We build inline machines for electronics assemblers, each cell to order for one customer's boards and sealant. Several customers now seal parts by hand and want an enclosed, floor-standing gantry cell that lays the bead in the line.

1. Volume: 60 cells a year.
2. Boards: 60 to 350 mm wide, up to 400 mm long and up to 3 kg, with parts up to 50 mm tall on top. A strip 5 mm wide along both carried edges is free of parts. An operator must be able to change the width without tools in two minutes.
3. Line: boards pass left to right at 940 to 955 mm above the floor. Signals to both neighbours follow IPC-SMEMA-9851.
4. Bead: within 0.1 mm of the set path, measured from the board's own marks. Travel between beads at 500 mm/s or more. The needle must lean up to 10 degrees and turn through half a circle during a job. The vertical slide must carry 5 kg of tooling.
5. Sealant: a thick paste from a separate pail pump, up to 50 bar at the dispensing valve, with a G1/4 inlet. Flow must shut off if the air fails.
6. Services: 220 V single phase, 2 kW at most; air at 6 bar.
7. Size: at most 1.2 m wide and 1.35 m deep over fittings and handles, without cords. The operator's monitor (VESA 75) and keyboard may swing outside this. At most 500 kg without the pump.
8. Safety: pressing the stop, or opening a door to the moving parts, must stop all motion, close the valve and vent the air.
9. Cost: 18,000 euros a cell in parts and labour.
10. Making: we have lathes, mills, a surface grinder, press brake, welding bays, saws and a laser. Local suppliers cast, extrude, mould, plate, coat, and make circuit boards.

---

**What the board fixes**

I start at the board, because it sets the reach. A 350 by 400 mm board with the needle leaned 10 degrees needs more travel than the board itself. If the valve pivots 205 mm above its tip, the tip swings 205 × sin 10° = 36 mm off the axis. That asks for 350 + 72 = 422 mm across and 472 mm along. I also want a purge cup and a needle gauge in front of the conveyor, so Y gets 550 mm and X gets 500 mm.

Boards vary in thickness, and the needle needs a known height. If I clamp down onto the chain, the top surface moves with the thickness. So I lift the board from below against two fixed caps, which puts its top at 825 mm above the floor with the feet screwed in. The tip of the 57 mm needle rises to 893 mm, 68 mm above the board, so a 50 mm part passes with 18 mm to spare. A Z stroke of 100 mm then also takes the tip into the cup, 22 mm below the deck and 17 mm above the cup's floor. Where the head rests, the deck and the gauge's hatch have a 10 mm hole, so that an upright needle isn't crushed if Z sinks there.

The 5 mm free edge is tight. Flat belts would be quieter, but they are driven by friction at their pulleys, so sealant on one could make it lag and skew the board. I take ANSI 35 roller chain with extended pins that carry 3 mm of the edge. A 1.5 mm stainless clamp plate rises in the 2 mm left over. Each clamp's twin cylinder gives 2 × 78.5 mm² × 0.6 MPa = 94 N, against a 30 N board. One NEMA 23 stepper turns both chains through a 10 mm square shaft, and the rear sprocket slides along it when the width changes. Going from 60 to 350 mm on a 4 mm lead takes 73 turns of a hand crank. A motor would spare that effort, but the cost aim rules it out.

**One driven side or two**

The beam spans 855 mm between its Y guides. Driving both ends would stop it racking, but costs a second screw, servo and drive. I drive only the right end and let the left end follow on a single rail.

The bad case is the head at the far left, 751 mm from the drive. I estimate 10 kg for the head with its tooling and 16 kg for the beam. At 5 m/s² the racking moment is 10 × 5 × 0.75 + 16 × 5 × 0.415 = 71 N m. The driven carriage's blocks stand 88 mm apart on two rails, so each takes about 400 N. That is small for a 15 mm guide block, but if each gives 1 µm the head moves 751 × 2 / 88 = 17 µm, so their preload must be worked out. Two 8 mm dowels in the driven foot hold the beam square.

The 26 kg needs 130 N at that acceleration, plus friction and the rotating parts. A 400 W servo of 1.27 N m on a 20 mm lead gives about 355 N. A 10 mm lead would need all of the motor's 3,000 rpm for 500 mm/s. With 20 mm I can run 600 mm/s at 1,800 rpm. The 16 mm screw, 753 mm between bearings, would whirl at about 2,900 rpm even if both ends were only pinned. A matched angular contact pair fixes one end. The far bearing floats 1 mm each way, enough for the aluminium body to grow more than the screw.

X and Y use the same 6063 channel section, carriage, bearing blocks and motor plate. That is 1.86 m of channel a cell, or 112 m a year, which justifies a die. Milling each body from solid would waste most of a metre-long block. After sawing, I machine the rail seats, shoulders, holes and lead slits, and cut away the upper ribs between the ends. Carriages and blocks are milled from 6061.

Behind the X channel I bolt a closed 40 × 120 mm extruded beam. It sags only 0.006 mm under 10 kg at mid-span. Twist matters more: the head hangs about 195 mm ahead, so 19 N m moves the lowered tip by about 0.04 mm. Because it repeats with position, calibration can map it.

**The head and the paste**

Z carries 5 kg, or 49 N. Its 200 W servo on a 5 mm lead gives about 720 N, so force is no issue. The screw could run back under the weight, so this motor has a spring brake. Its 250 mm/s uses all 3,000 rpm.

For turning the needle I buy a hollow rotary table with a ratio of 5. Its 100 W servo gives 0.32 × 5 × 0.9 = 1.4 N m. That has to swing the valve and drag the sealant hose, which I will test. The two 6 mm air tubes pass through the 20 mm bore. The sealant hose enters from the side and limits rotation to 90 degrees each way. The lean is set by hand in slots that allow 12 degrees either way.

In the valve, 50 bar on the 4 mm stem pushes it open with 63 N. A spring of 1.8 mm wire, compressed 8 mm, closes it with about 90 N even if all five coils work. So it should shut without air, and 6 bar on the 20 mm piston adds 188 N in normal use. The fluid body is milled from 303 stainless and the air body from aluminium, with a window through the air body, between the two stem seals, to show a leak. The same 63 N would push a plain Luer needle off its cone, so a nut holds the hub.

The hose needs bends of 75 mm radius, and the cable chains bend at 55 mm. I therefore feed sealant from a regulator under the roof straight to the head. The hose's slack must stay clear of the closed doors, which I will test. Motor, sensor and air lines run through one chain along the right wall and another on the beam.

**Bed, frame and skin**

Everything that must stay aligned stands on one plate. In steel, a 19 mm bed would weigh about 149 kg. In 6061 it weighs 51 kg. With the cell estimated at 430 kg, steel would bring it to 528 kg, over the limit. The plate is faced on both sides and rests on six pads, ground to one plane after the S235 tube frame is welded. The gantry risers are tube weldments, ground at foot and seat, and dowelled to the bed.

The skin is laser-cut and bent DC01, powder coated, 1.5 mm thick and 2 mm at the control strip. At 60 a year, press tools wouldn't pay. The drives, computer and air unit sit under the bed, behind their own doors.

Assembly runs upwards: base frame, electrical plate, bed, conveyor, risers, Y, beam, X, Z and head. The upper frame then drops over the gantry, followed by cable chains, corner posts, control strip, doors, side panels, roof and console. For service, the glazed front doors give access to needle, cup and gauge.

**Check against the brief**

- Board size and weight: met. The conveyor takes 50 to 400 mm widths, the clamps lift 2 × 94 N against 30 N, and the leaned needle stays within travel at every edge of the largest board.
- Part height: met for room, the needle to be tested. With a 32 mm needle the camera's ring light would hang only 29 mm above the tip when leaned 10 degrees, and taller parts could not stand under it while a bead is laid on the board's surface. The 57 mm needle puts the light 29 + 25 = 54 mm above the leaned tip, and its own hub 55 mm. For the same flow its tube needs 57 / 32 = 1.8 times the pressure, so flow has to be tested as well as stiffness.
- Width change: to be tested. The crank is behind the rear rail, reached through the rear doors.
- Line height: met. The M16 feet lift the chain from 817 to 955 mm with full thread in the foot plates, but at 955 mm only 2 mm of stud is left to level the cell on an uneven floor, which then needs longer studs. SMEMA sockets are on both sides, but their signals are still to be programmed and tested.
- Bead within 0.1 mm: to be tested. A camera on the head finds the board's marks, and twist takes 0.04 mm before calibration. A side push of only 0.1 N from the paste would bend the long needle by about 0.1 mm, the whole limit, so it needs a stiffer tube unless the push measures less.
- Travel: met, 600 mm/s against 500.
- Lean and half turn: lean met, 12 degrees against 10. The 180 degree turn isn't shown until the hose's drag is measured against 1.4 N m. Leaning towards the fourth side means reclamping by hand.
- 5 kg on Z: met, 49 N against about 720 N.
- Sealant shut-off: to be tested. The spring has about 27 N more than the sealant's push, and the friction of the seals comes out of that.
- Inlet: met, G1/4. Its 50 bar still needs a pressure test of the valve.
- Services: air met at 6 bar, power not shown. The 9.0 A × 220 V = 1,980 VA at continuous load is 1% under 2 kW and needs a list of loads behind it. That leaves almost no margin, so the peaks while the axes accelerate must be tested.
- Size: met, 1,058 mm wide and 1,194 mm deep against 1,200 and 1,350.
- Mass: met on the 430 kg estimate, against 500 kg.
- Stop and doors: to be tested, and locks for the upper doors are missing. X and Y have no brakes, so if their torque were cut at once they would coast, at worst into their end buffers. The two-channel relay therefore signals the computer to brake both axes, which takes 0.6 / 5 = 0.12 s from full speed, and drops the contactors and drive torque after 0.3 s. The valve and the air have a feed of their own from the relay that drops at once, and the dump valve vents the cylinders and the pail pump. Should the computer fail to brake, not only X and Y but also Z, the needle's turn and the conveyor run on for those 0.3 s, Z by up to 250 × 0.3 = 75 mm; X and Y then coast. Stopping time and the venting of the dispensing valve's own air line must be measured. A hand at 1.6 m/s covers 192 mm in 0.12 s, yet the needle comes within 105 mm of the front, so the upper doors still need locks that hold until standstill.
- Cost: not costed, so parts and labour must be added up against 18,000 euros before release. The single Y drive, shared modules, hand crank and untooled sheet serve it.

Three more weak spots remain. The board gates are 470 × 130 mm, and an arm could reach the head through them, so a cell without close neighbours must not be released until each gate has a shutter that lets the head move only while it is shut. Tunnel guards would be too short to keep an arm out, as the 1.2 m width limit leaves (1,200 - 1,020) / 2 = 90 mm outside each side panel. Safety is therefore missed at the gates: the shutters' guides, drive and switches still have to be worked out within those 90 mm, and the model doesn't have them. At line height 150 to 170 mm of each foot stud stands free, and the cell could sway. Needle and board share the bed, but I would test this at full acceleration. The caps also cover the outer 5 mm of the board over as much as 261 mm, so no bead can go there; each buyer must be asked if one is needed.

design.py (build123d, millimetres) builds the pieces and their assembly, and ends with product, the parts list, where each made piece names the folder of its shop programs. Part 1 of 6:

FILE: design.py
"""Inline sealant dispensing cell for circuit boards: X, Y and Z gantry with a rotary head over a chain conveyor."""

import functools
import math
from contextlib import contextmanager
from types import SimpleNamespace

from build123d import *


# ---------------------------------------------------------------- cabinet
HALF_W, HALF_D, BOTTOM, TOP = 510, 575, 90, 1650
FRAME_X, FRAME_Y, TUBE, TUBE_WALL = 480, 550, 60, 3
OPEN_X, OPEN_Y = FRAME_X - TUBE, FRAME_Y - TUBE
LEG_X, LEG_Y = FRAME_X - TUBE / 2, FRAME_Y - TUBE / 2
SEAT_STOCK = 0.5  # ground off each seat and foot of a finished weldment
BED_TOP, BED_T, PAD_T = 700, 19, 8 - SEAT_STOCK
FRAME_TOP = BED_TOP - BED_T - PAD_T
LOW_RAIL_Z, TOP_RAIL_Z, FLOOR_Z = BOTTOM + TUBE / 2, FRAME_TOP - TUBE / 2, BOTTOM + TUBE
CROSS_Y = 130
FLOOR_GAP, FLOOR_LIP = 6, 30
FOOT_OFFSET, FOOT_PLATE_T = 15, 16
UPPER, UPPER_WALL, UPRIGHT_FOOT_T = 40, 2.5, 8
UPRIGHT_Y, UPRIGHT_Z = FRAME_Y - UPPER / 2, BED_TOP + UPRIGHT_FOOT_T
LINTEL_Z, CEILING, JOIST_X, JOIST_W, JOIST_H, GUSSET = 1580, 1600, 395, 30, 50, 60
SHEET, THICK_SHEET = 1.5, 2
EDGE_BREAK = 0.3  # on cut edges that a hand meets
POST_X, POST_CHAMFER, POST_SCREW_X, POST_SCREW_Y = 436, 45, 429, 478
POST_BEND = 2  # inside radius of the long air bends
POST_FRONT_SCREWS = (730, 1625)
POST_SIDE_SCREWS = (LOW_RAIL_Z, TOP_RAIL_Z, LINTEL_Z)
PANEL_X, PANEL_Y, ROOF_EDGE, ROOF_RADIUS = 433, 488, 1603, 20
KICK_TOP, STRIP_BOTTOM, SILL, SILL_BACK = 144, 650, 812, -505
BUTTON_Z, STOP_X, BUTTON_XS, PANEL_HOLE = 711, -356, (-282, -205, -128), 22.3  # IEC 60947 panel holes
USB_AT, ISOLATOR_AT, GROMMET_AT = (247, 720), (343, 716), (405, 735)
USB_SCREWS, STRIP_WAY, NOTCH_DROP = [(0, -14), (0, 14)], (20, 44), 12
BOARD_GATE = (-360, 110, 770, 900)
FAN_AT, FAN_HOLE = (-200, 400), 125
FLUID_AT, BLANK_HOLE = (430, 1480), 32
MAINS_AT, AIR_AT, PUMP_AIR_AT = (400, 220), (300, 300), (240, 300)
LINE_AT, LINE_HOLE, LINE_PITCH = (280, 540), 27.5, 28.6  # IPC-SMEMA-9851 socket, shell size 17
BOND_Y, PANEL_BOND_Z, BED_BOND_X, STRIP_BOND, ROOF_BOND = -100, 580, 370, (190, 700), (330, 300)  # earth points
MAINS_PLUG = (HALF_W + 60, 470, 26)
TOWER_AT, LAMP_Y, REGULATOR_AT = (342, -450), -490, (11, -150, 1574)
RAIL_SCREWS = (-350, 0, 350)
ROOF_SCREWS = (-400, 0, 400)
SILL_SCREWS = (-380, -130, 130, 380)
PAD_HOLE = 19  # from the middle of the rail
BED_PADS = [(x, s * LEG_Y, -s) for s in (-1, 1) for x in (-390, 390)] + [(x, CROSS_Y, 1) for x in (-360, 300)]  # x, y, side of the hole
BED_BOLTS = [(x, y + s * PAD_HOLE) for x, y, s in BED_PADS]
UPRIGHT_BOLTS, DRIVER_WAY = [(-55, -9), (-55, 9)], 11
BED_WAYS = {"left": (-230, -455), "right": (250, -455), "gantry": (315, 412), "conveyor": (30, 220)}

# ---------------------------------------------------------------- doors: origin on the hinge pin, x toward the free edge
PIVOT_X, PIVOT_Y, DOOR_EDGE, DOOR_W, DOOR_T = 425, 567, -8, 431, 20
DOOR_TIP, DOOR_SKIN = DOOR_EDGE + DOOR_W, DOOR_EDGE + SHEET
DOOR_MID = DOOR_EDGE + DOOR_W / 2
GLAZED_H, GLAZED_Z, CABINET_H, CABINET_Z, REAR_H, REAR_Z = 785, 1207.5, 498, 396, 950, 1125
UPPER_HINGES, LOWER_HINGES = (920, 1468), (230, 560)
HINGE_SCREWS = [(37, -18), (37, 18)]
WINDOW_BORDER, BAR_W, BAR_T, BAR_X, BAR_Z, PANE_T = 80, 20, 10, 150, 327, 5
PANE_SIDE_SCREWS = (-280, 0, 280)
HANDLE_X, HANDLE_PITCH = DOOR_TIP - 40, 80
LATCH_X, LATCH_DROP, CAM_DROP, CAM_Y = 373, 9, 35, 37.5
LEFT_DOOR_OPEN, RIGHT_DOOR_OPEN, REAR_DOOR_OPEN, DOOR_SWING = 92, 80, 45, 105
CATCH_SCREWS, SWITCH_SCREWS = [(-14, 33.5), (14, 33.5)], [(-11, 15), (11, 15)]
STRIKER_H, STUD_X, STUD_DROP = 12, 38, 15
CATCH_X, SILL_CATCH_X, FRONT_SWITCH_X, REAR_SWITCH_X = 68, 30, 75, 130

# ---------------------------------------------------------------- X and Y modules: x along the screw, 0 at the motor's end
X_STROKE, Y_STROKE, Z_STROKE, R_SWING = 500, 550, 100, 90
X_LENGTH, Y_LENGTH = 892, 972
MODULE_HALF, MODULE_BASE, MODULE_WALL, WALL_TOP, COVER_Z, COVER_T = 55, 8, 2.5, 48, 70, 2.5
SCREW_Z, LEAD, Z_LEAD, R_RATIO = 39, 20, 5, 5
GUIDE_Y, GUIDE_H, GUIDE_PITCH, GUIDE_GRIP, BLOCK_X, BLOCK_HOLES = 34, 24, 60, 7.2, 44, 13  # 15 mm profile rail
BLOCK_TOP = MODULE_BASE + GUIDE_H
MOTOR_X, FIXED_X, FIXED_T, FLOAT_T, MOTOR_PLATE_T, BLOCK_HALF = -102, -170, 22, 14, 14, 40
FLOAT_PLAY = 1  # between a floating bearing's outer ring and the floor of its seat
HOME_X, CARRIAGE_HALF, CARRIAGE_TOP, WING_Y, WING_TOP, END_ROOM = -282, 65, 60, 61, 75, 90
WING_SCREWS = [(x, y) for x in (-27, 27) for y in (-52, 52)]
WING_DOWELS = [(0, -52), (0, 52)]
CARRIAGE_SCREWS = [(x, s * GUIDE_Y + y) for x in (-BLOCK_X, BLOCK_X) for s in (-1, 1) for y in (-BLOCK_HOLES, BLOCK_HOLES)]
MODULE_BOLTS = [(x, y) for x in (-215, -410, -605, -800) for y in (-11, 11)]
END_SCREWS, COVER_SCREW_Y, BLOCK_BOLT_Y, MOTOR_BOLT_Y = [(s * y, z) for y, z in ((48, 4), (50, 42)) for s in (-1, 1)], 12, 22, 33
PORT_Y, PORT_Z, PORT_L, PORT_R = 46, (38, 46), 14, 8  # ribs for the upper end screws, cut away between the ends
SHOULDER, SHOULDER_W, SHOULDER_H = 7.52, 3, 2.5  # a rail is pushed against it; from the rail's middle
BLOCK_DOWEL_Y, MOTOR_DOWEL_Y, DOWEL_SUNK = 33, 17, 7
BUFFERS = [(-32.5, 41), (32.5, 41)]  # a pair stops an axis that coasts at full speed
SENSOR_Z, SENSOR_SCREWS, FLAG_Z, FLAG_SCREWS = 21, (-9.5, 9.5), 56, (-14, 14)
POWER_PLUG, ENCODER_PLUG = 16, 11  # from the flange and from the far end
AXIS_SERVO_L, Z_SERVO_L, R_SERVO_L = 92, 95, 76
MOTOR_WAYS, LEAD_SLIT = (POWER_PLUG, 32), 6  # the leads drop into the module's wall with their plugs on

# ---------------------------------------------------------------- Z module: x up the screw, 0 at the motor's flange
Z_HALF, Z_WALL_TOP, Z_SCREW_Z, Z_COVER_Z, Z_WING_Y, Z_WING_TOP = 31, 44, 47, 66, 37, 70
Z_TOP_T, Z_END, Z_END_T, Z_FIXED_T, Z_HOME, Z_CARRIAGE_HALF, Z_BLOCK_X = 12, -318, 10, 20, -138, 34, 21.5
Z_FIXED_X = FIXED_X - MOTOR_X
Z_GUIDE_X, Z_GUIDE_LENGTH = -203, 226
Z_BOLTS = [(x, y) for x in (-100, -165, -230) for y in (-16, 16)]
Z_LEDGE, Z_BOLT_Y, Z_DOWEL_Y = (22, 19), 17, 8
Z_END_SCREWS = [(s * y, z) for y, z in ((18, 4), (26.5, 15)) for s in (-1, 1)]
Z_TOP_SCREWS = [(-22, 4), (0, 4), (22, 4)]
Z_END_DOWELS = [(-Z_DOWEL_Y, 4), (Z_DOWEL_Y, 4)]
Z_BLOCK_SCREWS = [(x, y) for x in (-Z_BLOCK_X, Z_BLOCK_X) for y in (-19, 19)]
Z_WING_SCREWS, Z_WING_DOWELS = [(x, y) for x in (-27, 11) for y in (-30, 30)], [(-8, -30), (-8, 30)]
Z_COVER_SCREWS = [(Z_FIXED_X - 16, 0), (Z_END - 5, -12), (Z_END - 5, 12)]
Z_TOP_BUFFERS, Z_END_BUFFERS = [(-24, 52), (24, 52)], [(-26, 50), (26, 50)]

# ---------------------------------------------------------------- gantry, as it stands
Y_AXIS_X, Y_SEAT, FOLLOWER_X, FOLLOWER_SEAT = 415, 928, -440, 1004
Y_SEAT_T, FOLLOWER_SEAT_T, RISER_BAR_T = (bar - SEAT_STOCK for bar in (20, 12, 12))
LEFT_RISER_X, RIGHT_POST, RIGHT_POSTS, LEFT_POSTS = -445, 100, (-440, 300), (-460, 460)
RIGHT_RISER_BOLTS = [(x, y) for x in (-62, 45) for y in (-370, 150, 370)]
LEFT_RISER_BOLTS = [(x, y) for x in (-18, 40) for y in (-400, 150, 400)]
RIGHT_RISER_DOWELS, LEFT_RISER_DOWELS = ([(x, -290), (x, 220)] for x in (-62, 40))
RISER_DOWEL_SUNK = 12  # into the bed
BEAM_Y, BEAM_Z, HEAD_X, Z_MOTOR_Z = -182, 1105, -118, 1295
BEAM_FRONT, BEAM_D, BEAM_H, BEAM_WALL, BEAM_SETBACK = 25, 40, 120, 8, 70
DRIVEN_BOLTS, DRIVEN_DOWELS, FOLLOWER_BOLTS = (364, 436), (378, 422), (-430, -400)  # the dowels keep X square to Y
BEAM_TOP = BEAM_Z + MODULE_HALF
BEAM_UNDER, BEAM_MID = BEAM_TOP - BEAM_H, BEAM_FRONT + BEAM_D / 2
FOLLOWER_Y = Y_LENGTH / 2 + HOME_X - Y_STROKE / 2 + BEAM_SETBACK
SADDLE_Y, SADDLE_T, SADDLE_HALF, SADDLE_TOP = BEAM_Y + BEAM_FRONT - WING_TOP, 10, 38, 258
CHAIN_H, CHAIN_R, CHAIN_PITCH, X_CHAIN_W, Y_CHAIN_W, CHAIN_SCREWS = 25, 55, 25, 52, 72, (10, 30)
X_CHAIN_BEND, X_CHAIN_FIXED, X_CHAIN_MOVING = -280, 270, HEAD_X + 38
LINK_T = 1.5
LINK_STEP = 2 * LINK_T + 0.1
Y_CHAIN_X, Y_CHAIN_BEND, Y_CHAIN_FIXED, Y_CHAIN_MOVING = 422, -265, 330, BEAM_Y + BEAM_FRONT + BEAM_D
CHAIN_LOW = BEAM_TOP + THICK_SHEET + CHAIN_H / 2
CHAIN_HIGH = CHAIN_LOW + 2 * CHAIN_R
CHAIN_SHELF = CHAIN_HIGH - CHAIN_H / 2
TRAY_SCREWS, CHAIN_BRACKET_SCREWS, CHAIN_ARM_SCREWS = (-415, 280), [(-25, -22), (25, -22)], [(x, z) for x in (12, 42) for z in (-22, -78)]
RISER_DUCT, RISER_DUCT_Y, RISER_DUCT_SCREWS = (780, 1400), 512, [(522, 810), (522, 1370)]
SOLENOID_SCREWS = [(-8, 205), (8, 240)]

# ---------------------------------------------------------------- head: origin on the needle's axis, under the shelf
SHELF_Z, SHELF_T, SHELF_HALF, TOOL_FRONT, TOOL_BACK = 1190, 12, 34, 56, 64
NEEDLE_Y = SADDLE_Y - SADDLE_T - Z_WING_TOP - TOOL_BACK
TOOL_MID = Z_MOTOR_Z + Z_HOME - SHELF_Z
CHEEK_T, CHEEK_PLATE_SCREWS, CHEEK_SHELF_SCREWS = 6, [(60, -5), (60, -68)], [(5, 6), (30, 6)]
TABLE_H, RING_Z, FLANGE_Z, R_MOTOR_Y, R_MOTOR_Z, R_BORE = 16, -24, -38, 33, 32, 20
R_HOME_AT, R_HOME_WAY = (40, -20), 12  # y and z of the home sensor's lead, and the hole for its plug
TABLE_SCREWS = [(x, y) for x in (-25, 25) for y in (-25, 45)]
HANGER_Y, HANGER_T, HANGER_SCREWS, TILT_Z, TILT_R = 20, 8, [(-7, 24), (7, 24)], -92, 18
CAMERA_X, CAMERA_PLATE_T, CAMERA_BOTTOM = 74, 6, -222
CAMERA_Y = TOOL_FRONT + 14.5
CAMERA_PLATE_SCREWS, CAMERA_SCREWS = [(8, -110), (26, -110)], [(CAMERA_X, -110), (CAMERA_X - 10, -132), (CAMERA_X + 10, -132)]
LASER_SCREWS, LIGHT_SCREWS = [(53, -166), (53, -142)], [(CAMERA_X + u, CAMERA_BOTTOM + v) for u in (-6, 6) for v in (6, 17)]
VALVE_Z, VALVE_HALF, AIR_BODY_H, FLUID_BODY_H, VALVE_LIFT, NEEDLE_TIP = -158, 14, 74, 42, 2, -139
PISTON_Z, PISTON_H, VALVE_BORE, BORE_FLOOR, SPIGOT_H, CAP_T, SEAT_Z = 36, 10, 20, 28, 6, 5, -35
SPRING_FITTED = AIR_BODY_H - SPIGOT_H - PISTON_Z - PISTON_H
SPRING_OUTER, SPRING_WIRE, SPRING_FREE, SPRING_COILS = 14, 1.8, 30, 5
RELIEF_BORE, RELIEF_FLOOR = 21, 53  # lets the piston's ring pass the upper port unharmed
AIR_PORTS, INLET_Z, VALVE_SCREWS = (32, 58), -20, [(-8, 23), (8, 23)]
CAP_SCREWS, TIE_SCREWS = [(x, y) for x in (-10.5, 10.5) for y in (-10.5, 10.5)], [(-10.5, -10.5), (10.5, 10.5)]
VALVE_DOWELS = [(-x, y) for x, y in TIE_SCREWS]
SEAL_T, INLET_SEAL_T, INLET_FACE = 1, 2, -17
G_QUARTER, G_PITCH, G_LENGTH = 13.157, 1.337, 12  # ISO 228 G1/4, port and stud to ISO 1179

# ---------------------------------------------------------------- conveyor: y from a rail's inner face, z from the bed
FRONT_RAIL_Y, BOARD_W, NARROWEST, WIDEST, LIP = -338, 200, 50, 400, 13
REAR_RAIL_Y = FRONT_RAIL_Y + BOARD_W + 2 * LIP
RAIL_HALF, RAIL_T, RAIL_UNDER, RAIL_TOP, RAIL_SCREW_Z, HANG_T = 505, 12, 80, 125, 90, 6
LINK_PITCH, LINK_H, IDLER_TEETH, DRIVE_TEETH = 9.525, 9, 10, 14  # ANSI 35 chain
CHAIN_Y, CHAIN_INNER, CHAIN_OUTER, CHAIN_PINS, TOOTH_W = 7.5, 4.8, 10.2, 12, 4.3  # its middle; ANSI 35 widths
TEETH_Y, RIM_Y = (CHAIN_Y - TOOTH_W / 2, CHAIN_Y + TOOTH_W / 2), (1, LIP - 0.4)
BOARD_EDGE, FREE_EDGE = 3, 5  # carried by the pins; kept free of parts by IPC-SMEMA-9851
END_X, END_Z, DRIVE_X, SHAFT_Z, TENSION_X = 483, 100, -300, 40, 60
IDLER_R, DRIVE_R = (LINK_PITCH / 2 / math.sin(math.pi / n) for n in (IDLER_TEETH, DRIVE_TEETH))
TENSION_Z = END_Z - 2 * IDLER_R
STAND_X, STAND_FOOT_Y, STAND_T, CROSS_GUIDE_Y, CROSS_GUIDE_LENGTH = 200, -42, 8, -45, 400
WIDTH_X, WIDTH_LEAD, SUPPORT_Y, SUPPORT_T, STOPPER_X = -110, 4, 165, 24, 140
HANG_SCREWS, DRIVE_SCREWS, BED_STRIP_SCREWS, CAP_STRIP_SCREWS = (-110, 0, 110), (-25, 25), (-400, -200, 200, 400), range(-125, 126, 50)
CYLINDER_SCREWS, CYLINDER_TOP, LIFT_SCREWS, CLAMP_LIFT = [(0, 22), (0, 48)], 64, [(-8, -3.5), (8, -3.5)], 10
STOPPER_DROP = 10  # under the clamp cylinders: raised, the stopper clears the sag of the running chain
WIDTH_STOPS = [(STAND_X + 13, REAR_RAIL_Y - STAND_FOOT_Y + w - BOARD_W + s * 24) for w, s in ((NARROWEST, -1), (WIDEST, 1))]
CLAMP_FACE = LIP + FREE_EDGE
SUPPORT_BOLTS = [(-17, 12), (17, 12)]
BOARD_SENSORS, BOARD_SENSOR_SCREWS = [(x, -305) for x in (-370, 90, 310)], (-13, 13)
DECK_TOP, DECK_LEFT, DECK_RIGHT, DECK_BACK = 815, -412, 362, -352
PILLARS = [(x, y) for x in (-375, 325) for y in (-480, -372)]
CUP_AT, CUP_D, GAUGE_AT, GAUGE_SCREWS = (120, -408), 66, (-70, -432), [(-45, 0), (45, 0)]
HATCH = (-137, 80, -498, -358)
REST_AT, REST_HOLE = (HEAD_X, NEEDLE_Y), 10  # under the needle where the head rests
GAUGE_H, PILLAR_H = 16, DECK_TOP - SHEET - BED_TOP

# ---------------------------------------------------------------- console
POLE_D, POLE_OUT, POLE_LOW, POLE_HIGH, BRACKET_H, SOCKET = 32, 26, 668, 1190, 32, 14
BRACKET_SCREWS = [(-12, 9), (12, 9)]
ARM_Z, ARM_LENGTH, HUB_R, HUB_H, BUSH_FLANGE = 874, 365, 24, 54, 2
ARM_H, CLIP_SCREW, CLIP_T = 50, (ARM_LENGTH / 2, 8), 1.5
TRAY_Z, TRAY_T, TRAY_TURN, TRAY_LEFT, TRAY_RIGHT, TRAY_HALF_D, TRAY_LIP = 947, 4, -9, -240, 220, 100, 21
STAND_BACK, STAND_WAY, MONITOR_STAND_T, MONITOR_Z, VESA = 145, 68, 4, 243, 75  # VESA 75

# ---------------------------------------------------------------- electrical plate: (x, z) on its face
PLATE_Y = CROSS_Y - TUBE / 2 - THICK_SHEET
DRIVE_XS, DRIVE_Z, DRIVE_FIXINGS = {"Y": 180, "X": 240, "Z": 300, "R": 360}, 492, [(0, -80), (0, 80)]
STEPPER_DRIVER_AT, LIGHT_DRIVER_AT, FILTER_AT, BOX_FIXINGS = (100, 510), (30, 510), (340, 280), [(0, -56), (0, 56)]
BOARD_AT, BOARD_SIZE, BOARD_T, STANDOFF_H = (-220, 505), (250, 110), 1.6, 10
BOARD_HOLES = [(x, y) for x in (-120, 0, 120) for y in (-50, 50)]
PLUG_ROW, INPUT_XS, OUTPUT_XS = 38, range(-112, 20, 11), range(28, 108, 10)
BOARD_INLET, VALVE_INLET, BOARD_HEADER = (114, 0), (114, -21), (-16, 0)
DIN_AT, DIN_HALF, DIN_SCREWS = (-50, 280), 310, (-300, 0, 300)
DUCT_Z, DUCT_HALF, DUCT_SCREWS = 385, 390, (-370, 10, 370)
BREAKER_X, CONTACTOR_XS, SAFETY_X, SUPPLY_X, TERMINAL_X = 210, (130, 70), 10, -120, -250
WAY_Z, MAINS_WAY, EARTH_AT = 596, (250, 185), (-370, 210)
PLATE_WAYS = [(x, WAY_Z) for x in (-268, -150, 70, 315)] + [MAINS_WAY]
PLATE_WAY = (104, 32, 8)  # wide, high, corner
PC_PLUGS = dict(zip(("mains", "console", "usb", "remote", "board", "drives", "camera", "serial"), range(-105, 106, 30)))
AIR_UNIT_AT, MANIFOLD_AT, AIR_FIXINGS = (230, 330), (-60, 425), [(-50, 0), (50, 0)]

# ---------------------------------------------------------------- standards and materials
PITCH = {3: 0.5, 4: 0.7, 5: 0.8, 6: 1, 8: 1.25, 10: 1.5, 16: 2}
CLEARANCE = {3: 3.4, 4: 4.5, 5: 5.5, 6: 6.6, 8: 9}
COUNTERBORE = {3: 6.5, 4: 8, 5: 9.5, 6: 11, 8: 14.5}
DOWEL_FLOAT = 1  # of a dowel in its slot, each way
RIVET_NUT = {3: (5.1, 8, 4.5), 4: (6.1, 10, 5.5), 5: (7.1, 11.5, 6.5)}  # hole, which the set body fills; length; thread
CAP_HEAD = {3: (5.5, 2.5), 4: (7, 3), 5: (8.5, 4), 6: (10, 5), 8: (13, 6)}
BUTTON_HEAD = {3: (5.7, 1.65, 2), 4: (7.6, 2.2, 2.5), 5: (9.5, 2.75, 3), 6: (10.5, 3.3, 4)}
STEEL, SHEET_STEEL, GALVANISED, STAINLESS = "mild steel S235", "steel DC01", "galvanised steel DX51D", "stainless steel 304"
ALLOY, EXTRUDED, SHEET_ALLOY, CUT_STAINLESS = "aluminium 6061-T6", "aluminium 6063-T6", "aluminium 5052-H32", "stainless steel 303"
GREY, WHITE, BLACK, SILVER = "#42474c paint", "#ecebe9 paint", "#17181a paint", "anodised aluminium"
BLACK_PLASTIC, GREY_PLASTIC, ZINC, BRIGHT = "black plastic", "#b9bcbe plastic", "zinc steel", "stainless steel"
CUT = Mode.SUBTRACT
AXES = {"x": Vector(1, 0, 0), "y": Vector(0, 1, 0), "z": Vector(0, 0, 1)}

# ================================================================ features
# A face is named by its outward direction and its coordinate ("+z", 12); places on it are the two other coordinates, in x, y, z order.
PIECES, FEATURES, drawing = {}, {}, []


def piece(name, entry):
    """Enters a piece in the list of pieces, and keeps its stock, holes and threads for the shop."""

    def enter(function):
        @functools.cache
        @functools.wraps(function)
        def build():
            drawing.append(SimpleNamespace(holes=[], threads=[], nuts=[], blank=None, stock=None, profile=None))
            part = function()
            FEATURES[name] = drawing.pop()
            if FEATURES[name].threads:
                entry["threads"] = FEATURES[name].threads
            return part

        build.title = name
        PIECES[name] = entry
        return build

    return enter


def made(name, material, finish, **more):
    return piece(name, {"folder": name.lower().replace(" ", "_"), "material": material, "finish": finish, **more})


def bought(name, what, finish=None, grams=None, **more):
    return piece(name, {"bought": what, **({"finish": finish} if finish else {}), **({"grams": grams} if grams else {}), **more})


def normal(face):
    return AXES[face[1]] * (1 if face[0] == "+" else -1)


def spot(axis, at, place):
    u, v = place
    return Vector({"x": (at, u, v), "y": (u, at, v), "z": (u, v, at)}[axis])


def across(axis, at):
    return {"x": Plane.YZ.offset(at), "y": Plane.XZ.offset(-at), "z": Plane.XY.offset(at)}[axis]


def rect(u0, u1, v0, v1, r=0):
    return [(u0, v0, r), (u1, v0, r), (u1, v1, r), (u0, v1, r)]


def centred(w, h, r=0, at=(0, 0)):
    return rect(at[0] - w / 2, at[0] + w / 2, at[1] - h / 2, at[1] + h / 2, r)


def circle_of(d, count, start=45, at=(0, 0)):
    turns = [math.radians(start + 360 * k / count) for k in range(count)]
    return [(at[0] + d / 2 * math.cos(a), at[1] + d / 2 * math.sin(a)) for a in turns]


def square_of(side, at=(0, 0)):
    return [p[:2] for p in centred(side, side, at=at)]


def hexagon(flats, at=(0, 0)):
    return circle_of(flats / math.cos(math.pi / 6), 6, 0, at)


def shifted(places, u=0, v=0):
    return [(p[0] + u, p[1] + v, *p[2:]) for p in places]


def swapped(places):
    return [(v, u) for u, v in places]


def symmetric(half):
    return half + [(-p[0], *p[1:]) for p in reversed(half)]


def outline(plane, corners):
    """A sketch through corners (u, v) or (u, v, radius)."""
    with BuildSketch(plane) as sketch:
        with BuildLine():
            Polyline(*[c[:2] for c in corners], close=True)
        make_face()
        for radius in sorted({c[2] for c in corners if len(c) > 2 and c[2]}):
            spots = [Vector(c[:2]) for c in corners if len(c) > 2 and c[2] == radius]
            fillet([v for v in sketch.vertices() if any((Vector(v) - s).length < 1e-4 for s in spots)], radius)
    return sketch.sketch


def prism(axis, lo, hi, corners, mode=Mode.ADD):
    extrude(outline(across(axis, lo), corners), hi - lo, dir=AXES[axis], mode=mode)


def block(x0, x1, y0, y1, z0, z1, mode=Mode.ADD):
    with Locations(((x0 + x1) / 2, (y0 + y1) / 2, (z0 + z1) / 2)):
        Box(abs(x1 - x0), abs(y1 - y0), abs(z1 - z0), mode=mode)


def discs(axis, lo, hi, d, places=((0, 0),), mode=Mode.ADD):
    with BuildSketch(across(axis, lo)) as sketch:
        with Locations(*places):
            Circle(d / 2)
    extrude(sketch.sketch, hi - lo, dir=AXES[axis], mode=mode)


def pads(axis, lo, hi, w, h, places, r=0, mode=Mode.ADD):
    with BuildSketch(across(axis, lo)) as sketch:
        with Locations(*places):
            if 2 * r == min(w, h):
                SlotOverall(max(w, h), min(w, h), rotation=0 if w > h else 90)
            elif r:
                RectangleRounded(w, h, r)
            else:
                Rectangle(w, h)
    extrude(sketch.sketch, hi - lo, dir=AXES[axis], mode=mode)


def turned(axis, profile, place=(0, 0), mode=Mode.ADD):
    """Revolves corners (radius, position along the axis)."""
    origin, radial = spot(axis, 0, place), AXES["y" if axis == "x" else "x"]
    revolve(outline(Plane(origin, radial, radial.cross(AXES[axis])), profile), Axis(origin, AXES[axis]), mode=mode)
    drawing[-1].profile = drawing[-1].profile or (axis, profile)


def ring(axis, lo, hi, bore, d):
    turned(axis, [p[:2] for p in rect(bore / 2, d / 2, lo, hi)])


def box_tube(axis, lo, hi, w, h, wall, radius=None):
    radius = 2 * wall if radius is None else radius
    prism(axis, lo, hi, centred(w, h, radius))
    prism(axis, lo, hi, centred(w - 2 * wall, h - 2 * wall, max(radius - wall, 0)), CUT)
    drawing[-1].stock = dict(type="box", axis=axis, lo=lo, hi=hi, w=w, h=h, wall=wall, r=radius, at=(0, 0))


def flat_bar(axis, lo, hi, w, h, at=(0, 0)):
    prism(axis, lo, hi, centred(w, h, at=at))
    drawing[-1].stock = dict(type="rect", axis=axis, lo=lo, hi=hi, w=w, h=h, at=at)


def extrusion(axis, lo, hi, corners, voids=()):
    prism(axis, lo, hi, corners)
    for void in voids:
        prism(axis, lo, hi, void, CUT)
    drawing[-1].stock = dict(type="polygon", axis=axis, lo=lo, hi=hi, at=(0, 0))


def folded(axis, lo, hi, line, t, radius=None):
    """Bent sheet: one of its faces follows the line, and the metal lies to the left of it."""
    radius = radius or t
    points = [Vector(p) for p in line]
    ways = [(b - a).normalized() for a, b in zip(points, points[1:])]
    near, far = [], []
    for p, a, b in zip(points, ways[:1] + ways, ways + ways[-1:]):
        turn = a.cross(b).Z
        q = p + Vector(-a.Y - b.Y, a.X + b.X) * (t / (1 + a.dot(b)))
        radii = (0, 0) if abs(turn) < 1e-9 else (radius + t, radius) if turn > 0 else (radius, radius + t)
        near.append((p.X, p.Y, radii[0]))
        far.append((q.X, q.Y, radii[1]))
    prism(axis, lo, hi, near + far[::-1])


def break_edges(part, t):
    """Chamfers all cut edges of a sheet of this thickness, on both sides."""
    notes = drawing[-1]
    notes.blank = notes.blank or part.part
    cuts = part.faces().filter_by(lambda f: 2 * f.area < t * sum(e.length for e in f.edges()) and any(abs(e.length - t) < 0.001 for e in f.edges()))
    skin = set((part.faces() - cuts).edges())
    chamfer([e for e in cuts.edges() if e in skin], EDGE_BREAK)


def break_ends(part, axis):
    """Chamfers both sawn ends of a length of stock."""
    notes = drawing[-1]
    notes.blank = notes.blank or part.part
    chamfer(part.faces().filter_by(axis).edges(), EDGE_BREAK)


def bore(part, face, at, places, section, **record):
    """Sinks a hole of this section (radius, depth) at each place."""
    notes, out = drawing[-1], normal(face)
    notes.blank = notes.blank or part.part
    with BuildPart(mode=Mode.PRIVATE) as tool:
        revolve(outline(Plane.XZ, [(0, 0), *section]), Axis.Z)
    mouths = [spot(face[1], at, p) for p in places]
    with Locations(*[Plane(m, z_dir=-out).location for m in mouths]):
        add(tool.part, mode=CUT)
    notes.holes.append(SimpleNamespace(face=face, mouths=mouths, **record))
    return mouths


def drill_point(d):
    return d / 2 / math.tan(math.radians(59))


def drill(part, face, at, places, d, depth, blind=False):
    bore(part, face, at, places, [(d / 2, 0), (d / 2, depth), (0, depth + blind * drill_point(d))], kind="drill", d=d, depth=depth, blind=blind, sunk=0)


def clear(part, face, at, places, m, depth, sunk=0):
    """Clearance holes for screws of size m, counterbored by sunk."""
    r, head = CLEARANCE[m] / 2, COUNTERBORE[m] / 2
    mouth = [(head, 0), (head, sunk), (r, sunk)] if sunk else [(r, 0)]
    bore(part, face, at, places, [*mouth, (r, depth), (0, depth)], kind="drill", d=2 * r, depth=depth, blind=False, sunk=sunk, head=2 * head)


def tap(part, face, at, places, m, depth, blind=False, pitch=None, drilled=None):
    pitch = pitch or PITCH[m]
    core, drilled = round(m - pitch, 1), drilled or depth + 3 * pitch
    end = [(core / 2, depth), (core / 2, drilled), (0, drilled + drill_point(core))] if blind else [(0, depth)]
    for mouth in bore(part, face, at, places, [(m / 2, 0), (m / 2, depth), *end], kind="tap", d=core, m=m, pitch=pitch, depth=depth, drilled=drilled, blind=blind):
        drawing[-1].threads.append({"male": False, "d": m, "pitch": pitch, "from": tuple(mouth), "to": tuple(mouth - normal(face) * depth)})


def nut_holes(part, face, at, places, m, wall):
    """Holes for rivet nuts, where a wall is too thin to tap."""
    drill(part, face, at, places, RIVET_NUT[m][0], wall)
    drawing[-1].nuts += [(m, Plane(spot(face[1], at, p), z_dir=normal(face)).location) for p in places]


def seat(part, face, at, places, d, depth, blind=False, lead=0.4):
    """Reamed or bored H7, with a lead-in. A blind dowel hole ends in its drill's point, a bearing seat in a shoulder."""
    core = d - 0.2
    end = [(core / 2, depth), (core / 2, depth + 1), (0, depth + 1 + drill_point(core))] if blind and d <= 8 else [(0, depth)]
    mouth = [(d / 2 + lead, 0), (d / 2, lead)] if lead else [(d / 2, 0)]
    bore(part, face, at, places, [*mouth, (d / 2, depth), *end], kind="seat", d=d, depth=depth, blind=blind, lead=lead)


def hole_and_slot(part, face, at, places, d, depth, blind=False, lead=0.4):
    """For a pair of dowels: a reamed hole that places the piece, and a slot of H7 width in line with it that keeps it from turning."""
    seat(part, face, at, places[:1], d, depth, blind, lead)
    first, second = (spot(face[1], at, p) for p in places)
    mouth = Plane(second, x_dir=second - first, z_dir=-normal(face))
    for width, deep, taper in ((d, depth, 0), (d + 2 * lead, lead, 45)):
        with BuildSketch(mouth) as sketch:
            SlotCenterToCenter(2 * DOWEL_FLOAT, width)
        extrude(sketch.sketch, deep, taper=taper, mode=CUT)
    drawing[-1].holes.append(SimpleNamespace(face=face, mouths=[second], kind="slot", d=d, depth=depth, blind=blind, lead=lead, along=mouth.x_dir))


def thread(axis, lo, hi, m, pitch=None, male=True):
    drawing[-1].threads.append({"male": male, "d": m, "pitch": pitch or PITCH[m], "from": tuple(AXES[axis] * lo), "to": tuple(AXES[axis] * hi)})


# ================================================================ standard parts
@functools.cache
def cap(m, length):
    @bought(f"Cap screw M{m}x{length}", f"ISO4762 M{m}x{length}")
    def make_cap_screw():
        head, key = CAP_HEAD[m]
        with BuildPart() as p:
            turned("z", [(0, -length), (m / 2, -length), (m / 2, 0), (head / 2, 0), (head / 2, m), (0, m)])
            prism("z", 0.45 * m, m, hexagon(key), CUT)
        return p.part

    return make_cap_screw


@functools.cache
def button(m, length):
    @bought(f"Button screw M{m}x{length}", f"ISO7380 M{m}x{length}", BRIGHT)
    def make_button_screw():
        head, high, key = BUTTON_HEAD[m]
        with BuildPart() as p:
            turned("z", [(0, -length), (m / 2, -length), (m / 2, 0), (head / 2, 0), (0.45 * head, 0.4 * high), (0.23 * head, high), (0, high)])
            prism("z", 0.3 * high, high, hexagon(key), CUT)
        return p.part

    return make_button_screw


@functools.cache
def set_screw(m, length):
    @bought(f"Set screw M{m}x{length}", f"ISO4026 M{m}x{length}")
    def make_set_screw():
        with BuildPart() as p:
            turned("z", [(0, -length), (0.38 * m, -length), (m / 2, 0.12 * m - length), (m / 2, 0), (0, 0)])
            prism("z", -2, 0, hexagon(m / 2), CUT)
        return p.part

    return make_set_screw


@functools.cache
def dowel(d, length):
    @bought(f"Dowel {d}x{length}", f"ISO2338 {d}x{length}")
    def make_dowel():
        with BuildPart() as p:
            discs("z", 0, length, d)
            chamfer(p.edges().filter_by(GeomType.CIRCLE), d / 10)
        return p.part

    return make_dowel


@functools.cache
def rivet_nut(m):
    @bought(f"Rivet nut M{m}", f"flush blind rivet nut M{m}", ZINC, material="steel")
    def make_rivet_nut():
        body, length, threaded = RIVET_NUT[m]
        with BuildPart() as p:
            turned("z", [(m / 2, -length), (body / 2, -length), (body / 2, 0), (m / 2 + 0.1, 0), (m / 2 + 0.1, threaded - length), (m / 2, threaded - length)])
            thread("z", threaded - length, -length, m, male=False)
        return p.part

    return make_rivet_nut


def bearing_nut(name, m, side, high, lock):
    @bought(name, f"square bearing lock nut M{m}x1, tapped for a set screw", "blackened steel", material="steel")
    def make_bearing_nut():
        with BuildPart() as p:
            prism("x", 0, high, centred(side, side, 3))
            discs("x", 0, high, m, mode=CUT)
            thread("x", 0, high, m, 1, male=False)
            tap(p, "+z", side / 2, [(high / 2, 0)], lock, (side - m) / 2 + 1)
        return p.part

    return make_bearing_nut, set_screw(lock, 4), m / 2 + 4, high / 2


def nut(name, what, m, flats, high, pitch=None, **more):
    @bought(name, what, **more)
    def make_nut():
        with BuildPart() as p:
            prism("z", 0, high, hexagon(flats))
            discs("z", 0, high, m, mode=CUT)
            if pitch:
                thread("z", 0, high, m, pitch, male=False)
        return p.part

    return make_nut


def plain_ring(name, what, axis, inner, outer, width, finish="steel", grams=None, **more):
    @bought(name, what, finish, grams, **more)
    def make_ring():
        with BuildPart() as p:
            ring(axis, 0, width, inner, outer)
        return p.part

    return make_ring


def bearing(name, what, inner, split, outer, width, grams=None):
    return (plain_ring(f"{name} inner ring", what, "z", inner, split, width, grams=grams and 0.3 * grams),
            plain_ring(f"{name} outer ring", what, "z", split + 0.1, outer, width, grams=grams and 0.7 * grams))


def bonded_seal(name, size, m, lip, outer, t=SEAL_T):
    """A steel washer that stops the joint when its rubber lip is squeezed by a fifth."""
    what = f"bonded seal {size} x {outer} x {t}, stainless with FKM lip"

    @bought(f"{name} lip", what, "black rubber", material="rubber FKM")
    def make_lip():
        with BuildPart() as p:
            ring("z", -0.12 * t, 1.12 * t, m, lip)
        return p.part

    return plain_ring(f"{name} washer", what, "z", lip, outer, t, BRIGHT, material=STAINLESS), make_lip


def o_ring(name, inner, cord):
    @bought(name, f"ORING {inner}x{cord}", material="rubber NBR")
    def make_o_ring():
        with BuildPart() as p:
            Torus((inner + cord) / 2, cord / 2)
        return p.part

    return make_o_ring


@bought("Flange nut M5", "hexagon flange nut ISO 4161 M5", ZINC, material="steel")
def make_flange_nut():  # bridges a tensioning slot
    with BuildPart() as p:
        turned("z", [(0, 0), (5.9, 0), (5.9, 1), (3.9, 1.8), (0, 1.8)])
        prism("z", 0, 5, hexagon(8))
        discs("z", 0, 5, 5, mode=CUT)
        thread("z", 0, 5, 5, male=False)
    return p.part


make_foot_nut = nut("Foot nut", "ISO4032 M16", 16, 24, 14.8)
make_nut_m5 = nut("Nut M5", "ISO4032 M5", 5, 8, 4.7)
LOCK_NUT = bearing_nut("Screw lock nut", 12, 19, 8, 3)
Z_LOCK_NUT = bearing_nut("Z lock nut", 8, 14, 6.5, 3)
make_panel_nut = nut("Panel nut", "panel lock nut M22x1", 22, 27, 4, 1, finish=ZINC, grams=8)
make_gland_nut = nut("Bulkhead nut", "lock nut M20x1.5", 20, 26, 5, 1.5, finish=ZINC, grams=10)
THRUST_PAIR = bearing("Thrust pair", "sealed angular contact ball bearings 7001 DF, matched pair 12 x 28 x 16", 12, 17.1, 28, 16, 42)
Z_THRUST_PAIR = bearing("Z thrust pair", "sealed angular contact ball bearings 708 DF, matched pair 8 x 22 x 14", 8, 12.5, 22, 14, 24)
FLOAT_BEARING = bearing("Floating bearing", "BEARING 6000", 10, 15.1, 26, 8)
Z_FLOAT_BEARING = bearing("Z floating bearing", "BEARING 626", 6, 10.2, 19, 6)
SLEEVE_BEARING = bearing("Sleeve bearing", "BEARING 6803", 17, 19.9, 26, 5)
make_piston_ring = o_ring("Piston O ring", 16, 2)
make_cap_ring = o_ring("Cap O ring", RELIEF_BORE, 1.5)


# ================================================================ base frame
def hinge_taps(part, hand, y, heights, wall):
    """Holes for the hinges in the inner face of a front post whose middle is at -y; hand is 1 on the right."""
    nut_holes(part, "-x" if hand > 0 else "+x", -hand * TUBE / 2, [(u - PIVOT_Y + y, z + v) for z in heights for u, v in HINGE_SCREWS], 5, wall)


def leg(hand):
    with BuildPart() as p:
        box_tube("z", 0, FRAME_TOP - BOTTOM, TUBE, TUBE, TUBE_WALL)
        hinge_taps(p, hand, LEG_Y, [z - BOTTOM for z in LOWER_HINGES], TUBE_WALL)
    return p.part


@made("Right leg", STEEL, GREY)
def make_right_leg():
    return leg(1)


@made("Left leg", STEEL, GREY)
def make_left_leg():
    return leg(-1)


@made("Foot plate", STEEL, GREY)
def make_foot_plate():
    with BuildPart() as p:
        prism("z", -FOOT_PLATE_T, 0, centred(TUBE, TUBE, 6))
        tap(p, "+z", 0, [(FOOT_OFFSET, FOOT_OFFSET)], 16, FOOT_PLATE_T)
    return p.part


@bought("Levelling foot", "levelling foot M16 x 200, pad 80", "chrome", 590, material="steel")
def make_levelling_foot():  # screwed out, it lifts the boards to the 940 mm of an IPC-SMEMA-9851 line
    with BuildPart() as p:
        turned("z", [(0, 0), (40, 0), (40, 9, 3), (14, 20), (8, 20), (8, 230), (0, 230)])
        prism("z", 20, 30, hexagon(22))
        thread("z", 30, 230, 16)
    return p.part


@made("Bottom rail", STEEL, GREY)
def make_bottom_rail():
    with BuildPart() as p:
        box_tube("x", -OPEN_X, OPEN_X, TUBE, TUBE, TUBE_WALL)
        nut_holes(p, "-z", -TUBE / 2, [(x, 0) for x in RAIL_SCREWS], 5, TUBE_WALL)
    return p.part


@made("Top rail", STEEL, GREY)
def make_top_rail():
    with BuildPart() as p:
        box_tube("x", -OPEN_X, OPEN_X, TUBE, TUBE, TUBE_WALL)
        nut_holes(p, "-z", -TUBE / 2, [q for s in (-1, 1) for q in shifted(CATCH_SCREWS, s * CATCH_X, LEG_Y - HALF_D + SHEET)], 4, TUBE_WALL)
        clear(p, "+z", TUBE / 2, [(x, PAD_HOLE) for x, y, _ in BED_PADS if y == LEG_Y], 6, TUBE_WALL)  # room for the tap under each pad
    return p.part


@made("Side rail", STEEL, GREY)
def make_side_rail():
    with BuildPart() as p:
        box_tube("y", -OPEN_Y, OPEN_Y, TUBE, TUBE, TUBE_WALL)
        nut_holes(p, "+x", TUBE / 2, [(-POST_SCREW_Y, 0), (POST_SCREW_Y, 0)], 4, TUBE_WALL)
        nut_holes(p, "+x", TUBE / 2, [(y, 0) for y in RAIL_SCREWS], 5, TUBE_WALL)
        nut_holes(p, "+z", TUBE / 2, [(0, y) for y in RAIL_SCREWS[::2]], 5, TUBE_WALL)
    return p.part


@made("Cross rail", STEEL, GREY)
def make_cross_rail():
    with BuildPart() as p:
        box_tube("x", -OPEN_X, OPEN_X, TUBE, TUBE, TUBE_WALL)
        nut_holes(p, "-y", -TUBE / 2, [(x, 0) for x in RAIL_SCREWS], 5, TUBE_WALL)
        clear(p, "+z", TUBE / 2, [(x, PAD_HOLE) for x, y, _ in BED_PADS if y == CROSS_Y], 6, TUBE_WALL)
    return p.part


@made("Bed pad", STEEL, GREY)
def make_bed_pad():  # all six are ground to one plane on the welded frame
    with BuildPart() as p:
        flat_bar("x", -25, 25, TUBE, PAD_T, (0, PAD_T / 2))
        tap(p, "+z", PAD_T, [(0, PAD_HOLE)], 6, PAD_T)
    return p.part


@made("Mullion", STEEL, GREY)
def make_mullion():
    with BuildPart() as p:
        box_tube("z", 0, FRAME_TOP - TUBE - FLOOR_Z, 40, 20, UPPER_WALL)
        drill(p, "+y", 10, [(0, 30)], 4.2, UPPER_WALL)  # vent
    return p.part


PC_AT, PC_SCREWS = (-190, -230), [(x, y) for x in (-140, 140) for y in (-70, 70)]
FLOOR_SCREWS = [(s * LEG_X, y) for s in (-1, 1) for y in RAIL_SCREWS[::2]]


@made("Cabinet floor", GALVANISED, ZINC)
def make_cabinet_floor():  # its front and rear edges lie on no rail and are folded down
    t, edge = THICK_SHEET, OPEN_Y - FLOOR_GAP
    with BuildPart() as p:
        prism("z", 0, t, centred(2 * (FRAME_X - FLOOR_GAP), 2 * (edge - 2 * t - 1), 3))
        folded("x", FLOOR_GAP - OPEN_X, OPEN_X - FLOOR_GAP, [(edge, t - FLOOR_LIP), (edge, t), (-edge, t), (-edge, t - FLOOR_LIP)], t)
        break_edges(p, t)
        clear(p, "+z", THICK_SHEET, FLOOR_SCREWS + [(x, CROSS_Y) for x in RAIL_SCREWS], 5, THICK_SHEET)
        nut_holes(p, "+z", THICK_SHEET, shifted(PC_SCREWS, *PC_AT), 4, THICK_SHEET)
    return p.part


def guide_holes(length):
    count = (length - 20) // GUIDE_PITCH + 1
    return [(k - (count - 1) / 2) * GUIDE_PITCH for k in range(count)]


STAND_BOLTS = [(x, STAND_FOOT_Y) for x in (-BLOCK_HOLES, BLOCK_HOLES)]


@made("Bed", ALLOY, GREY)
def make_bed():
    with BuildPart() as p:
        prism("z", -BED_T, 0, symmetric([(378, -500, 10), (378, -FRAME_Y), (FRAME_X, -FRAME_Y, 6), (FRAME_X, FRAME_Y, 6)]))
        pads("z", -BED_T, 0, 110, 44, list(BED_WAYS.values()), 12, CUT)
        clear(p, "+z", 0, BED_BOLTS, 6, BED_T)
        tap(p, "+z", 0, shifted(RIGHT_RISER_BOLTS, Y_AXIS_X) + shifted(LEFT_RISER_BOLTS, LEFT_RISER_X), 8, BED_T)
        tap(p, "+z", 0, [(s * (LEG_X + x), t * UPRIGHT_Y + y) for s in (-1, 1) for t in (-1, 1) for x, y in UPRIGHT_BOLTS], 6, BED_T)
        tap(p, "+z", 0, [q for x in (DRIVE_X, WIDTH_X) for q in shifted(SUPPORT_BOLTS, x, SUPPORT_Y)], 5, 10, blind=True)
        small = [(s * STAND_X, CROSS_GUIDE_Y + y) for s in (-1, 1) for y in guide_holes(CROSS_GUIDE_LENGTH)] + PILLARS + HATCH_SCREWS
        small += [q for s in (-1, 1) for q in shifted(STAND_BOLTS, s * STAND_X, FRONT_RAIL_Y)]
        small += [(x + u, y) for x, y in BOARD_SENSORS for u in BOARD_SENSOR_SCREWS]
        tap(p, "+z", 0, small, 4, 10, blind=True)
        tap(p, "+z", 0, [(BED_BOND_X, BOND_Y)], 5, BED_T)
        seat(p, "+z", 0, WIDTH_STOPS, 7.97, BED_T)
        for pair in (shifted(RIGHT_RISER_DOWELS, Y_AXIS_X), shifted(LEFT_RISER_DOWELS, LEFT_RISER_X)):
            hole_and_slot(p, "+z", 0, pair, 8, RISER_DOWEL_SUNK + 1, blind=True)
    return p.part


# ================================================================ gantry risers
@made("Right riser foot", STEEL, GREY)
def make_right_riser_foot():
    with BuildPart() as p:
        flat_bar("y", -OPEN_Y, 390, 130, RISER_BAR_T, (-10, RISER_BAR_T / 2))
        clear(p, "+z", RISER_BAR_T, RIGHT_RISER_BOLTS + [(0, y) for y in RIGHT_POSTS], 8, RISER_BAR_T)  # the last two vent the posts
        seat(p, "+z", RISER_BAR_T, RIGHT_RISER_DOWELS, 8, RISER_BAR_T)
    return p.part


@made("Right riser post", STEEL, GREY)
def make_right_riser_post():
    with BuildPart() as p:
        box_tube("z", 0, Y_SEAT - Y_SEAT_T - BED_TOP - RISER_BAR_T, RIGHT_POST, RIGHT_POST, 5)
    return p.part


@made("Module seat", STEEL, GREY)
def make_module_seat():
    with BuildPart() as p:
        flat_bar("y", -OPEN_Y, OPEN_Y, 2 * MODULE_HALF, Y_SEAT_T, (0, -Y_SEAT_T / 2))
        tap(p, "+z", 0, shifted(swapped(MODULE_BOLTS), 0, Y_LENGTH / 2), 6, Y_SEAT_T)
        drill(p, "+z", 0, [(x, y) for x, y in RIGHT_RISER_BOLTS if x > 0], DRIVER_WAY, Y_SEAT_T)
    return p.part


@made("Left riser foot", STEEL, GREY)
def make_left_riser_foot():
    with BuildPart() as p:
        flat_bar("y", -OPEN_Y, OPEN_Y, 80, RISER_BAR_T, (10, RISER_BAR_T / 2))
        clear(p, "+z", RISER_BAR_T, LEFT_RISER_BOLTS + [(0, y) for y in LEFT_POSTS], 8, RISER_BAR_T)  # the last two vent the posts
        seat(p, "+z", RISER_BAR_T, LEFT_RISER_DOWELS, 8, RISER_BAR_T)
    return p.part


@made("Left riser post", STEEL, GREY)
def make_left_riser_post():
    with BuildPart() as p:
        box_tube("z", 0, FOLLOWER_SEAT - TUBE - BED_TOP - RISER_BAR_T - FOLLOWER_SEAT_T, TUBE, TUBE, TUBE_WALL)
    return p.part


@made("Left riser beam", STEEL, GREY)
def make_left_riser_beam():
    with BuildPart() as p:
        box_tube("y", -OPEN_Y, OPEN_Y, TUBE, TUBE, TUBE_WALL)
        drill(p, "+z", TUBE / 2, [(x, y) for x, y in LEFT_RISER_BOLTS if x < 0], DRIVER_WAY, TUBE)
    return p.part


def guide_length(stroke):
    return stroke + 2 * CARRIAGE_HALF + 10

@made("Follower seat", STEEL, GREY)
def make_follower_seat():
    with BuildPart() as p:
        flat_bar("y", -OPEN_Y, OPEN_Y, 30, FOLLOWER_SEAT_T, (0, -FOLLOWER_SEAT_T / 2))
        tap(p, "+z", 0, [(0, FOLLOWER_Y + y) for y in guide_holes(guide_length(Y_STROKE))], 4, FOLLOWER_SEAT_T)
    return p.part


# ================================================================ upper frame
def upright(hand):
    with BuildPart() as p:
        box_tube("z", 0, TOP - UPRIGHT_Z, TUBE, UPPER, UPPER_WALL)
        hinge_taps(p, hand, UPRIGHT_Y, [z - UPRIGHT_Z for z in UPPER_HINGES], UPPER_WALL)
        nut_holes(p, "-y", -UPPER / 2, [(hand * (POST_SCREW_X - LEG_X), z - UPRIGHT_Z) for z in POST_FRONT_SCREWS], 4, UPPER_WALL)
        if hand < 0:  # at the right rear this upright carries the chain arm and the riser duct
            nut_holes(p, "+y", UPPER / 2, [(LEG_X - Y_CHAIN_X - x, CHAIN_SHELF + z - UPRIGHT_Z) for x, z in CHAIN_ARM_SCREWS], 5, UPPER_WALL)
            nut_holes(p, "+x", TUBE / 2, [(UPRIGHT_Y - y, z - UPRIGHT_Z) for y, z in RISER_DUCT_SCREWS], 4, UPPER_WALL)
    return p.part


@made("Right upright", STEEL, WHITE)
def make_right_upright():
    return upright(1)


@made("Left upright", STEEL, WHITE)
def make_left_upright():
    return upright(-1)


@made("Upright foot", STEEL, WHITE)
def make_upright_foot():
    with BuildPart() as p:
        prism("z", 0, UPRIGHT_FOOT_T, rect(-68, TUBE / 2, -UPPER / 2, UPPER / 2, 4))
        clear(p, "+z", UPRIGHT_FOOT_T, UPRIGHT_BOLTS, 6, UPRIGHT_FOOT_T)
    return p.part


SILL_CATCH_SCREWS = [q for s in (-1, 1) for q in shifted(CATCH_SCREWS, s * SILL_CATCH_X, DOOR_T - HALF_D)]


@made("Sill rail", STEEL, WHITE)
def make_sill_rail():
    with BuildPart() as p:
        box_tube("x", -OPEN_X, OPEN_X, UPPER, UPPER, UPPER_WALL)
        nut_holes(p, "+z", UPPER / 2, [(x, 0) for x in SILL_SCREWS] + shifted(SILL_CATCH_SCREWS, 0, UPRIGHT_Y), 4, UPPER_WALL)
        drill(p, "+z", UPPER / 2, [(s * (LEG_X + x), y) for s in (-1, 1) for x, y in UPRIGHT_BOLTS], DRIVER_WAY, UPPER)
    return p.part


@made("Header rail", STEEL, WHITE)
def make_header_rail():
    with BuildPart() as p:
        box_tube("x", -OPEN_X, OPEN_X, JOIST_W, JOIST_H, UPPER_WALL)
        nut_holes(p, "-z", -JOIST_H / 2, [q for s in (-1, 1) for q in shifted(SWITCH_SCREWS, s * FRONT_SWITCH_X, -JOIST_W / 2)], 4, UPPER_WALL)
    return p.part


@made("Rear lintel", STEEL, WHITE)
def make_rear_lintel():
    with BuildPart() as p:
        box_tube("x", -OPEN_X, OPEN_X, UPPER, UPPER, UPPER_WALL)
        for s in (-1, 1):
            places = shifted(SWITCH_SCREWS, s * REAR_SWITCH_X, -UPPER / 2) + shifted(CATCH_SCREWS, s * CATCH_X, UPRIGHT_Y - HALF_D + SHEET)
            nut_holes(p, "-z", -UPPER / 2, places, 4, UPPER_WALL)
    return p.part


@made("Side lintel", STEEL, WHITE)
def make_side_lintel():
    with BuildPart() as p:
        box_tube("y", UPPER - FRAME_Y, FRAME_Y - UPPER, UPPER, UPPER, UPPER_WALL)
        nut_holes(p, "+x", UPPER / 2, [(-POST_SCREW_Y, 0), (POST_SCREW_Y, 0)], 4, UPPER_WALL)
        nut_holes(p, "+z", UPPER / 2, [(0, y) for y in RAIL_SCREWS], 5, UPPER_WALL)
    return p.part


@made("Lintel gusset", STEEL, WHITE)
def make_lintel_gusset():
    with BuildPart() as p:
        prism("x", -3, 3, [(8, 0), (GUSSET, 0), (GUSSET, -8, 3), (8, -GUSSET, 3), (0, -GUSSET), (0, -8)])
    return p.part


@made("Joist", STEEL, WHITE)
def make_joist():
    with BuildPart() as p:
        box_tube("y", JOIST_W - FRAME_Y, FRAME_Y, JOIST_W, JOIST_H, UPPER_WALL)
        nut_holes(p, "+z", JOIST_H / 2, [(0, y) for y in ROOF_SCREWS], 5, UPPER_WALL)
        nut_holes(p, "-z", -JOIST_H / 2, [(0, LAMP_Y)], 4, UPPER_WALL)
    return p.part


REGULATOR_SCREWS = [(-45, 0), (45, 0)]


@made("Cross joist", STEEL, WHITE)
def make_cross_joist():
    with BuildPart() as p:
        box_tube("x", JOIST_W / 2 - JOIST_X, JOIST_X - JOIST_W / 2, JOIST_W, JOIST_H, UPPER_WALL)
        nut_holes(p, "-z", -JOIST_H / 2, shifted(REGULATOR_SCREWS, REGULATOR_AT[0]), 5, UPPER_WALL)
    return p.part


# ================================================================ skin; a corner post's origin is the corner of the cabinet's plan
POST_FACE = [(POST_X - HALF_W, 0), (-POST_CHAMFER, 0), (0, POST_CHAMFER), (0, HALF_D - OPEN_Y)]
ON_CHAMFER = Pos(-POST_CHAMFER / 2, POST_CHAMFER / 2) * Rot(0, 0, -45)
POLE_SCREWS = [(y, z) for y, h in BRACKET_SCREWS for z in (POLE_LOW + h, POLE_HIGH - h)]


def post_cover(hand, console=False):
    lip_y, lip_x = HALF_D - FRAME_Y - SHEET, FRAME_X + SHEET - HALF_W
    line = [(OPEN_X + 1 - HALF_W, lip_y), (POST_X - HALF_W, lip_y), *POST_FACE, (lip_x, HALF_D - OPEN_Y), (lip_x, HALF_D - POST_SCREW_Y + 10)]
    with BuildPart() as p:
        folded("z", BOTTOM, TOP, [(hand * x, y) for x, y in line][::hand], SHEET, POST_BEND)
        if console:
            with BuildSketch(Plane(ON_CHAMFER * Plane.YZ.location)):
                with Locations(*POLE_SCREWS):
                    Circle(CLEARANCE[6] / 2)
            extrude(amount=-SHEET, mode=CUT)
        clear(p, "-y", lip_y, [(hand * (POST_SCREW_X - HALF_W), z) for z in POST_FRONT_SCREWS], 4, SHEET)
        clear(p, "+x" if hand > 0 else "-x", hand * lip_x, [(HALF_D - POST_SCREW_Y, z) for z in POST_SIDE_SCREWS], 4, SHEET)
        break_edges(p, SHEET)
    return p.part


@made("Left post cover", SHEET_STEEL, WHITE)
def make_left_post_cover():
    return post_cover(-1)


@made("Right post cover", SHEET_STEEL, WHITE)
def make_right_post_cover():
    return post_cover(1)


@made("Console post cover", SHEET_STEEL, WHITE)
def make_console_post_cover():
    return post_cover(1, console=True)


@made("Post cap", SHEET_STEEL, WHITE)
def make_post_cap():
    with BuildPart() as p:
        prism("z", -SHEET / 2, SHEET / 2, [(x, y, POST_BEND + SHEET) for x, y in [*POST_FACE, (POST_X - HALF_W, HALF_D - OPEN_Y)]])
    return p.part
